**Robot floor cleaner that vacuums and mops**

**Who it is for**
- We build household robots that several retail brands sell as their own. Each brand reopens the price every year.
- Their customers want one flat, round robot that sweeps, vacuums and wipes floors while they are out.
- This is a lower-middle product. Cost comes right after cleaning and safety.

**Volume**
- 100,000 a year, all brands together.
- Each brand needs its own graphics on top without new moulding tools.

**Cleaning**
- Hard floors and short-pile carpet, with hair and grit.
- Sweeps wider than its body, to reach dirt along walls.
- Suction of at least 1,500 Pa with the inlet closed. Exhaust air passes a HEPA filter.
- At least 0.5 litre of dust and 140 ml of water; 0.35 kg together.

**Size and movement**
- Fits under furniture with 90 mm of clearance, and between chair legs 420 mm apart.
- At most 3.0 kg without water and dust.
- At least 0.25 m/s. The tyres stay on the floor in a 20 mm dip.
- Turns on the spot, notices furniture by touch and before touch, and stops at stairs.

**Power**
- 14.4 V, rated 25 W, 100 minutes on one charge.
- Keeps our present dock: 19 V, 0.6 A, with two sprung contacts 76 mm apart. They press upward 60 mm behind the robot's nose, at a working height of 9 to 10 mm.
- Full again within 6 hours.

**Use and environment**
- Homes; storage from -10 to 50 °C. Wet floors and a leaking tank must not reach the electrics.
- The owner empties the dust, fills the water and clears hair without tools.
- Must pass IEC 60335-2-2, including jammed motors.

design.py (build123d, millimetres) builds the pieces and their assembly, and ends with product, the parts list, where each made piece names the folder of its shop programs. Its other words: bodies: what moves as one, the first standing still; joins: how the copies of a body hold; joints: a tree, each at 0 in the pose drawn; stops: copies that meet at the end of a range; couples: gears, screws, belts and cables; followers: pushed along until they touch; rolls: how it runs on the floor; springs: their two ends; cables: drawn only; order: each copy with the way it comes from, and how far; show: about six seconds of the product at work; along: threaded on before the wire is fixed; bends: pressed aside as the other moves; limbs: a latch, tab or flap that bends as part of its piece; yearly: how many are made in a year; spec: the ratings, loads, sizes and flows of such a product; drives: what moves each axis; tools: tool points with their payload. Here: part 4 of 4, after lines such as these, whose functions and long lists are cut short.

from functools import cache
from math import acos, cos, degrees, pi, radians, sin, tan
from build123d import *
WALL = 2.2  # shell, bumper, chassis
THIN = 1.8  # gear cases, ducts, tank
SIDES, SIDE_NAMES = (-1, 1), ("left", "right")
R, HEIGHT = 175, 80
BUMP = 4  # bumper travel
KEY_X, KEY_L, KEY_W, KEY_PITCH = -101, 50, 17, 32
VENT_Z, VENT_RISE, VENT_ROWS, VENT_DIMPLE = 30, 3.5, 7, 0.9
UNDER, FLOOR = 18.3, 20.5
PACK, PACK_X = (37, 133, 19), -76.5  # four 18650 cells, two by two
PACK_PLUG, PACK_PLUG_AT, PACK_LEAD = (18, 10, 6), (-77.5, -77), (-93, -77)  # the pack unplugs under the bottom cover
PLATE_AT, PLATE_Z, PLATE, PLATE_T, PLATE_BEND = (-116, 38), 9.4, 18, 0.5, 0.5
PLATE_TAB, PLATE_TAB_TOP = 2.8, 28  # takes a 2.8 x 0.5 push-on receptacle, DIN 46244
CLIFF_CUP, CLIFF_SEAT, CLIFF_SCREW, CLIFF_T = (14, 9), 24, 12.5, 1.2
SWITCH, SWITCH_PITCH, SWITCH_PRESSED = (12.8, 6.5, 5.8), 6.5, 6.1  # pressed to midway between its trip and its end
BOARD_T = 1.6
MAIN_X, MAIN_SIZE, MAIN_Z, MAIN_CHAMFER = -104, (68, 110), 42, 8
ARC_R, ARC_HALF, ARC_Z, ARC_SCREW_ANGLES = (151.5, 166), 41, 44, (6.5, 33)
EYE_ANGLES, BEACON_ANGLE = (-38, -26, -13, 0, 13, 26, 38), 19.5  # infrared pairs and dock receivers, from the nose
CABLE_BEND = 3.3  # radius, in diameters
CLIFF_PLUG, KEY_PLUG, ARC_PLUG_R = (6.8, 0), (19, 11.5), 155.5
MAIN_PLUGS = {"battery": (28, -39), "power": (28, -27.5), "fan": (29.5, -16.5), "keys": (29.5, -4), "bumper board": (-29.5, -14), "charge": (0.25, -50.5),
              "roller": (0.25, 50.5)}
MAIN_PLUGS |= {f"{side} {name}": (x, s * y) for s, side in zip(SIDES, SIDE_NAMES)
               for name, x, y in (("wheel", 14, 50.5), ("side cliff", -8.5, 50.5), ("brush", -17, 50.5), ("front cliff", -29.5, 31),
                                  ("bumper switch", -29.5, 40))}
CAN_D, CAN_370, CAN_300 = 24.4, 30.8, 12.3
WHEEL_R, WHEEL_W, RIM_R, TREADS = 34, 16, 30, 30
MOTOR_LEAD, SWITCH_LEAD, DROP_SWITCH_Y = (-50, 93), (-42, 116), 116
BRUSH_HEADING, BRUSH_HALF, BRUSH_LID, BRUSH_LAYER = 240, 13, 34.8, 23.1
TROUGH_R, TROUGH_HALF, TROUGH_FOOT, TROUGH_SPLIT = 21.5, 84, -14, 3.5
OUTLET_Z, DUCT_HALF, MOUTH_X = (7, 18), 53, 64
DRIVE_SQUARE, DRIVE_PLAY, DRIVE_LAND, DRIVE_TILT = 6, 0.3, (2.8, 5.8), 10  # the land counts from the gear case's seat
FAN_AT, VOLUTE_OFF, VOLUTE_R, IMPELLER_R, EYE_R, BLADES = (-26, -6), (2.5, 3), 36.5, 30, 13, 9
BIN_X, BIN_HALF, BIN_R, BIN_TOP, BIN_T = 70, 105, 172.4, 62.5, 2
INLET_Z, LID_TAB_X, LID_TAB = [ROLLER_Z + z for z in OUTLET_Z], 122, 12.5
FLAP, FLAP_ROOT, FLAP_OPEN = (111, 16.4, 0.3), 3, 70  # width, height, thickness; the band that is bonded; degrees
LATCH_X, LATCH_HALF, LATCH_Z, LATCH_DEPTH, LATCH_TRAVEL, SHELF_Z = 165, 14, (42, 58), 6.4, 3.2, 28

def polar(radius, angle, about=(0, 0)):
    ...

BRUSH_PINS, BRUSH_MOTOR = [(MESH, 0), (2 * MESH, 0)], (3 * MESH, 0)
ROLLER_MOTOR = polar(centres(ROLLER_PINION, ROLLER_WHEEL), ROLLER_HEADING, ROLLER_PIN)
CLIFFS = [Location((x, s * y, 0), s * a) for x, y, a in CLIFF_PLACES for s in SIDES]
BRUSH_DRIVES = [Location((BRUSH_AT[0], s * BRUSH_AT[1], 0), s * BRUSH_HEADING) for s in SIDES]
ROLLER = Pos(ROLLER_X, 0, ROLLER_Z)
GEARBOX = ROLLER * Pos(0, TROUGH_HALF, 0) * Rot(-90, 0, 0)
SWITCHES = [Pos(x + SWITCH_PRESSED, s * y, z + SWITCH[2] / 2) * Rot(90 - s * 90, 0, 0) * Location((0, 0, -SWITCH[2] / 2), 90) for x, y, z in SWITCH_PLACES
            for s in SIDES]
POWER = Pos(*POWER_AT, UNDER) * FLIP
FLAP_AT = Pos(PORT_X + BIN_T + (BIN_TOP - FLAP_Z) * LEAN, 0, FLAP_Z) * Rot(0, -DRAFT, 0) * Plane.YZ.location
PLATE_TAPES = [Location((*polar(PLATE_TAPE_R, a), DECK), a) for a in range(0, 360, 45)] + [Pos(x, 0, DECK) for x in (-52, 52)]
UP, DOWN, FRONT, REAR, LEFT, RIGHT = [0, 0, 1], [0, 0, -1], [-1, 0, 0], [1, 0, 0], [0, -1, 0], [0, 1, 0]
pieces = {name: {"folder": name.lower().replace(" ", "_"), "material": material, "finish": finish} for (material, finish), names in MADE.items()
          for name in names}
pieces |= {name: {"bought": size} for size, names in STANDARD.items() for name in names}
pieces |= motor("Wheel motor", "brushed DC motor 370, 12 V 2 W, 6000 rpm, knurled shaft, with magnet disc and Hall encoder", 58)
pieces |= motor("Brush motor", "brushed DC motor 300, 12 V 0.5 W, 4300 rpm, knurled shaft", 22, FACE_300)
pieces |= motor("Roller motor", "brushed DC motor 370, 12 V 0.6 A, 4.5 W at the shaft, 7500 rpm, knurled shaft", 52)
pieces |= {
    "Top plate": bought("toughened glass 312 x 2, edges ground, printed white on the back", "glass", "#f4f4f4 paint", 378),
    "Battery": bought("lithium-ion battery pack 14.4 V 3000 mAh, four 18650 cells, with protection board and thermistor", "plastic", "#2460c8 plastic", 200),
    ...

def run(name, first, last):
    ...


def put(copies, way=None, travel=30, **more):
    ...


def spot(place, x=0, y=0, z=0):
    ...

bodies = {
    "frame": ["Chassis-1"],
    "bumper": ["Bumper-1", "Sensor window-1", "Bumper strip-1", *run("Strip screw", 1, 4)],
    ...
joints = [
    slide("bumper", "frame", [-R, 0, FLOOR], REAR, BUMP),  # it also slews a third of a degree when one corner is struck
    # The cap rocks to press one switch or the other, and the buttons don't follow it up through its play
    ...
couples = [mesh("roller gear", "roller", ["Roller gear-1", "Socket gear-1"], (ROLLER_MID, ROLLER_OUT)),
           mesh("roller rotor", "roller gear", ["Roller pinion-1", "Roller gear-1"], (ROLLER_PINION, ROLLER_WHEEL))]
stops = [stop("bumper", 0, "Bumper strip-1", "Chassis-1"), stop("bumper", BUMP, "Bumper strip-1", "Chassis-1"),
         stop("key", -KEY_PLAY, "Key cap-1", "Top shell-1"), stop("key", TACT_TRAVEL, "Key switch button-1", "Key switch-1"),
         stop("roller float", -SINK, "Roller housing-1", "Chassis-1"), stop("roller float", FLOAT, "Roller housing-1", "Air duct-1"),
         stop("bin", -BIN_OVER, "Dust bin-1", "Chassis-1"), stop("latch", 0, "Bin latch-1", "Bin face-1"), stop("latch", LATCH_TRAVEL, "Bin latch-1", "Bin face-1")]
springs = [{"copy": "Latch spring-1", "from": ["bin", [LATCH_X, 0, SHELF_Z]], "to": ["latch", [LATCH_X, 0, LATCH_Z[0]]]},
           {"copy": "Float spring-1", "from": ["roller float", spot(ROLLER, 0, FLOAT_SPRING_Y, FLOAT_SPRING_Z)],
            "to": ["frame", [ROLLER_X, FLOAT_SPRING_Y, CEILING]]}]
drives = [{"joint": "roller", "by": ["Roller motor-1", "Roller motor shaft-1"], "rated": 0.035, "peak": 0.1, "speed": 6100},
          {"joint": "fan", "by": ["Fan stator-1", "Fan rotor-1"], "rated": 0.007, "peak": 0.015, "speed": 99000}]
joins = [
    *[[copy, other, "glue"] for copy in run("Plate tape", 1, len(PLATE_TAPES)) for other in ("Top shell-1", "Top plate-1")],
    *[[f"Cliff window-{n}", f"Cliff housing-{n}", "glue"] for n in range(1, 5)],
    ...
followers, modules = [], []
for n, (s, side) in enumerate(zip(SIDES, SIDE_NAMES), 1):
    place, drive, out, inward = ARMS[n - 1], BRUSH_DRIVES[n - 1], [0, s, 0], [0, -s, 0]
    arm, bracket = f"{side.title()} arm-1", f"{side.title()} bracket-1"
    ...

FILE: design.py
modules += [
    {"group": "roller", "steps": [put("Roller core-1"), put(run("Roller blade", 1, 2) + run("Bristle strip", 1, 2), RIGHT, 160), put("Drive end-1", RIGHT),
                                  put("Idle end-1", LEFT), put("Bearing block-1", LEFT)]},
    {"group": "roller gearbox",
     "steps": [put("Roller case-1"), put(["Roller bush-1", "Roller gear pin-1"], RIGHT), put(["Roller motor-1", "Roller motor shaft-1"], LEFT),
               put(run("Motor screw", 5, 6), RIGHT),
                                          put("Roller pinion-1", RIGHT), put("Socket gear-1", RIGHT), put("Roller gear-1", RIGHT), put("Roller cover-1", RIGHT),
               put("Roller cover screw-1", RIGHT)]},
    {"group": "roller module", "steps": [put("Roller housing-1"), put("Inlet boot-1", REAR), put("Inlet frame-1", REAR), put("Inlet gasket-1", REAR),
                                         put("@roller gearbox", RIGHT, 45), put(run("Gearbox screw", 1, 2), RIGHT)]},
    {"group": "guard", "steps": [put("Roller guard-1"), put("Floor lip-1", DOWN)]},
    {"group": "impeller", "steps": [put("Impeller-1"), put("Impeller shroud-1", UP)]},
    {"group": "fan", "steps": [put("Fan scroll-1"), put(["Fan stator-1", "Fan rotor-1"], DOWN), put(run("Fan motor screw", 1, 3), DOWN), put("@impeller", UP)]},
    {"group": "duct", "steps": [put("Air duct-1"), put("Duct cover-1", UP), put("Duct gasket-1", REAR)]},
    {"group": "caster roller", "steps": [put("Caster roller-1"), put("Caster pin-1", RIGHT)]},
    {"group": "caster", "steps": [put("Caster fork-1"), put("@caster roller", DOWN)]},
    {"group": "key board", "steps": [put("Key board-1"), *[put([f"Key switch-{n}", f"Key switch button-{n}"], UP) for n in (1, 2)]]},
    {"group": "shell", "steps": [put("Top shell-1"), put("Key cap-1", DOWN), put("@key board", DOWN), put(run("Board screw", 9, 10), DOWN)]},
    {"group": "bumper", "steps": [put("Bumper-1"), put("Sensor window-1", REAR, 3)]},
    {"group": "bin face", "steps": [put("Bin face-1"), put("Latch spring-1", UP, 10), put("Bin latch-1", FRONT)]},
    {"group": "filter frame", "steps": [put("Filter frame-1"), put("Filter mesh-1", DOWN)]},
    {"group": "bin lid", "steps": [put("Bin lid-1"), put("HEPA filter-1", DOWN), put("Sponge-1", DOWN), put("@filter frame", DOWN)]},
    {"group": "bin", "steps": [put("Dust bin-1"), put("@bin face", REAR), put("Inlet flap-1", path=[[5, 0, 0], [0, 0, 45]]), put("@bin lid", UP)]},
    {"group": "tank", "steps": [put("Water tank-1"), put(run("Wick", 1, 3), DOWN), put("Tank lid-1", UP), put("Tank plug-1", UP),
                                put([*run("Mop tape", 1, 3), "Mop edge tape-1"], DOWN), put("Mop cloth-1", DOWN)]},
]
order = modules + [
    put("Chassis-1"), put(["Power switch-1", "Power rocker-1"], DOWN), put("Switch boot-1", DOWN), *[put([f"Microswitch-{n}", f"Switch lever-{n}"], UP) for n in (1, 2)],
    put(run("Switch screw", 1, 2), UP), put(run("Bumper spring", 1, 2), FRONT),
    put(run("Cliff housing", 1, 4), UP), put(run("Cliff window", 1, 4), DOWN), put(run("Cliff board", 1, 4), UP), put(run("Cliff screw", 1, 4), UP),
    put(run("Charging plate", 1, 2), DOWN), put(run("Plate screw", 1, 2), DOWN),
    put("@caster", DOWN, 40), put("Caster washer-1", UP), put("Caster screw-1", UP),
    put("@left brush drive", UP), put("@right brush drive", UP), put(run("Drive screw", 1, 6), UP),
    put("@left module", UP, 70), put("@right module", UP, 70), put(run("Bracket screw", 1, 6), UP, 60),
    put("@roller module", UP, 70), put(run("Pivot cap", 1, 2), UP), put(run("Cap screw", 1, 4), UP),
    put("@fan", UP, 50), put("@duct", UP), put(run("Fan screw", 1, 3), UP), put("Exhaust duct-1", UP, 50), put(run("Exhaust screw", 1, 2), UP, 50),
    put(["Main board-1", "Bumper board-1"], UP, 40), put(run("Board screw", 1, 8), UP), put("Float spring-1", UP),
    put("@bin", REAR, 110),  # it may go in last, when the shell presses its latch down
    put("@shell", UP, 65), put(run("Shell screw", 1, 6), DOWN, 60), put("@bumper", UP, 70), put("Bumper strip-1", DOWN, 50),
    put(run("Strip screw", 1, 4), DOWN, 60),
    put("Battery pad-1", DOWN), put(["Battery-1", "Battery plug-1"], DOWN), put("Bottom cover-1", DOWN), put(run("Cover screw", 1, 6), DOWN),
    put(run("Plate tape", 1, len(PLATE_TAPES)), UP), put("Top plate-1", UP),
    put("@roller", turn={"at": spot(ROLLER, y=TROUGH_HALF + sum(DRIVE_LAND) / 2), "axis": REAR, "angle": DRIVE_TILT - 1}, path=[[0, *polar(7.3, 179 + DRIVE_TILT)], [0, 0, -40]]),
    put("@guard", DOWN), put("@left brush", DOWN), put("@right brush", DOWN), put("@tank", REAR, 105),
]


def loom(d, colours, corners, start="frame"):
    """Wires that lie round one line through these corners, each of them rounded. The first end is on the body `start`."""
    colours, corners = colours.split(), [Vector(*corner) for corner in corners]
    ring = 0.51 * d / sin(pi / len(colours)) if colours[1:] else 0
    ways = [(b - a).normalized() for a, b in zip(corners, corners[1:])]
    stations = [Plane(corners[0], z_dir=ways[0])]
    for corner, before, after in zip(corners[1:], ways, ways[1:]):
        bend, across = before.get_angle(after), stations[-1].x_dir
        reach = (CABLE_BEND * d + ring) * tan(radians(bend / 2))
        stations += [Plane(corner - before * reach, across, before),
                     Plane(corner + after * reach, across.rotate(Axis((0, 0, 0), before.cross(after)), bend), after)]
    stations.append(Plane(corners[-1], stations[-1].x_dir, ways[-1]))
    return [{"d": d, "finish": f"{colour} plastic",
             "through": [["frame" if k else start, spot(station.location, *polar(ring, 360 * n / len(colours))), [round(v, 3) for v in station.z_dir]] for k,
                         station in enumerate(stations)]}
            for n, colour in enumerate(colours)]


def rise(foot, z):
    return [foot, (*foot[:2], z)]


def into(plug, z, pin=0):
    """Down from z into a socket of the main board, `pin` along its row."""
    x, y = MAIN_PLUGS[plug]
    x, y = (x + pin, y) if abs(y) > 50 else (x, y + pin)
    return rise((MAIN_X + x, y, MAIN_Z + BOARD_T), z)[::-1]


# Rails. Battery: 14.4 V, 2 A with all motors running and 4.3 A with all of them jammed, through a 7 A plug, 0.5 mm2 wires, 10 A sockets,
#   a 6.3 A fuse and the 6 A power switch, which cuts every drive. Logic: 3.3 V, 0.6 A, from a step-down converter.
#   Dock: 19 V 0.6 A, through the charging plates and two push-on receptacles and a diode, which keeps the plates dead away from the dock, to the charger chip, which needs neither controller nor battery to start.
# Wheel motors: a DRV8870 each, limited to 0.49 A, which is 0.4 N m at the wheel; six-core lead with the Hall encoder.
# Drop switches: controller inputs, two wires in the same plug. The controller chops the battery's voltage down to 12 V for the brushed motors.
# Roller motor: a DRV8870, limited to 1.4 A, which is 0.1 N m at the roller; two wires. Brush motors, 0.35 A stalled: a MOSFET, freewheel diode and shunt each; two wires.
# The left brush motor has its red wire on the socket's plus and the right one its black wire, so that the brushes turn opposite ways and both sweep inward.
# Fan, 1.1 A: its own driver board; four-core lead with PWM and speed.
# Cliff sensors: analogue inputs and a MOSFET that pulses their lamps; three cores. Bumper board: eight cores. Bumper switches: inputs, two wires. Keys, which also pause it: five cores.
# Of the two-pole plugs, the power switch's is a JST VH, the dock's an XH, the roller's an EH, the brushes' a PH and the bumper switches' a ZH.
# Every lead ends in a keyed JST plug on the main board; the sockets stand on the boards, but the plugs aren't drawn
POLES, SENSOR, PLUG_Z = ((-1, "red"), (1, "black")), "red black white", UNDER - PACK_PLUG[2] / 2
cables = [
    *loom(1.5, "red black yellow", [(-62.5, -PACK[1] / 2, PLUG_Z), (-62.5, PACK_PLUG_AT[1], PLUG_Z),
                                    (PACK_PLUG_AT[0] + PACK_PLUG[0] / 2, PACK_PLUG_AT[1], PLUG_Z)]),
    *loom(1.5, "red black yellow", [(PACK_PLUG_AT[0] - PACK_PLUG[0] / 2, PACK_PLUG_AT[1], PLUG_Z), *rise((*PACK_LEAD, PLUG_Z), 69.7), (-74, -62, 69.7),
                                    *into("battery", 69.7)]),
    *loom(1.1, "red black blue yellow", [(FAN_AT[0] - 14, FAN_AT[1], 24), (-52.5, FAN_AT[1], 24), *rise((-52.5, -45, 24), 56), (-62, -18, 56), *into("fan", 56)]),
    *loom(0.9, f"{SENSOR} white green",
          [(KEY_X + KEY_PLUG[0], KEY_PLUG[1], 66.4), (-63, KEY_PLUG[1], 66.4), (-63, 45, 66.4), (-63, 45, 58.8), (-63, MAIN_PLUGS["keys"][1], 58.8),
           *into("keys", 58.8)]),  # slack, to lift the shell
    *loom(0.9, f"{SENSOR} white white green blue yellow", [*rise((*polar(ARC_PLUG_R, 180 + BEACON_ANGLE), ARC_Z + BOARD_T), 61), *into("bumper board", 61)]),
]
for pole, colour in POLES:
    tab, level = (PLATE_AT[0], pole * (PLATE_AT[1] + PLATE / 2 - PLATE_T / 2), PLATE_TAB_TOP), 38 + pole
    tag = lambda back: spot(GEARBOX, ROLLER_MOTOR[0] + 9 * pole, ROLLER_MOTOR[1], -CAN_370 - back)
    cables += loom(1.5, "red", [*rise(spot(POWER, 2.5 + 2.5 * pole, 0, -16.5), 66), (44 + 1.6 * pole, 100 - 0.2 * pole, 66),
                                *into("power", 66, -2 * pole)])
    cables += loom(1.2, colour, [*rise(tab, level), *rise((MAIN_X + pole, -60, level), 55), *into("charge", 55, 1.25 * pole)])
    cables += loom(1.3, colour, [tag(2.5), *rise(tag(8.5 + pole), 54.5), (-55, 62 + pole, 54.5), (MAIN_X - pole, 62 + pole, 54.5), *into("roller", 54.5, -1.25 * pole)],
                   "roller float")
for n, (s, side) in enumerate(zip(SIDES, SIDE_NAMES)):
    cables += loom(1, "red black orange white green grey",
                   [*rise((MOTOR_LEAD[0], s * MOTOR_LEAD[1], WHEEL_R + 7), 66), (-78, s * 91, 66), *into(f"{side} wheel", 66, -2)], f"{side} arm")
    for name, place in zip(("front", "side"), CLIFFS[n::2]):
        cables += loom(0.9, SENSOR, [*rise(spot(place, *CLIFF_PLUG, CLIFF_SEAT + 2 * CLIFF_T), 57.5), *into(f"{side} {name} cliff", 57.5)])
    for pole, colour in POLES:
        bumper_tag, drop_tag = (spot(place, 2.54 * (pole - 1), -4.4, SWITCH[2] / 2) for place in SWITCHES[n::2])
        level = 56.7 - 0.7 * pole
        cables += loom(1.2, colour, [*rise(spot(BRUSH_DRIVES[n], BRUSH_MOTOR[0] + 9 * pole, 0, BRUSH_LID + THIN + CAN_300 + 2.5), level),
                                     *into(f"{side} brush", level, -s * pole)])
        cables += loom(1.1, "yellow", [*rise(bumper_tag, 32), *rise((-138 - 0.7 * pole, s * 52.5, 38), 54.5), *into(f"{side} bumper switch", 54.5, 0.75 * pole)])
        cables += loom(1.1, "blue", [drop_tag, *rise((SWITCH_LEAD[0], s * (SWITCH_LEAD[1] + 0.7 * pole), drop_tag[2]), 63.5), (-74 - 0.7 * pole, s * 97, 63.5),
                                     *into(f"{side} wheel", 63.5, 6 - pole)])
product = {
    "name": "Robot vacuum cleaner and mop", "yearly": 100000,
    "pieces": pieces, "bodies": bodies, "joins": joins, "joints": joints, "stops": stops, "couples": couples, "followers": followers, "springs": springs,
    "drives": drives, "cables": cables, "order": order, "bends": [["Inlet boot-1", "Roller housing-1"]],
    "limbs": [{"name": "flap", "of": "Inlet flap-1", "box": [[-FLAP[0] / 2 - 1, -FLAP[1] - 1, -1], [FLAP[0] / 2 + 1, -FLAP_ROOT, 1]],
               "at": spot(FLAP_AT, 0, -FLAP_ROOT, FLAP[2]), "axis": LEFT, "range": [0, FLAP_OPEN]}],
    "tools": [{"on": "Dust bin-1", "at": [BIN_X + 50, 0, FLOOR + BIN_T], "payload_kg": 0.35}],  # dust and water, both counted in the bin
    "rolls": {"along": FRONT, "wheels": [["left wheel", "Tyre-1"], ["right wheel", "Tyre-2"], ["caster roller", "Caster roller-1"]]},
    "show": [
        {"move": {"roll": 300, "left brush": 720, "right brush": 720, "roller": 1440, "fan": 3600, "flap": FLAP_OPEN}, "seconds": 2.5, "steady": True},
        {"move": {"bumper": BUMP}, "seconds": 0.3},
        {"move": {"roll": 150, "bumper": 0, "left brush": 1080, "right brush": 1080, "roller": 2160, "fan": 5400}, "seconds": 1.3, "steady": True},
        {"move": {"flap": 0, "latch": LATCH_TRAVEL}, "seconds": 0.3}, {"move": {"bin": 100}, "seconds": 0.8}, {"move": {"bin": 0}, "seconds": 0.7},
        {"move": {"latch": 0}, "seconds": 0.2}],
    "spec": {"size": [None, None, HEIGHT], "grams": 2700, "volts": 14.4, "watts": 25, "run_hours": 1.67,
             "flows": [{"of": "air", "in": [MOUTH_X - 2, 0, sum(INLET_Z) / 2], "out": [*polar(R - 2 * WALL, -62), VENT_Z + 3 * VENT_RISE], "open": {"flap": FLAP_OPEN}}]},
}
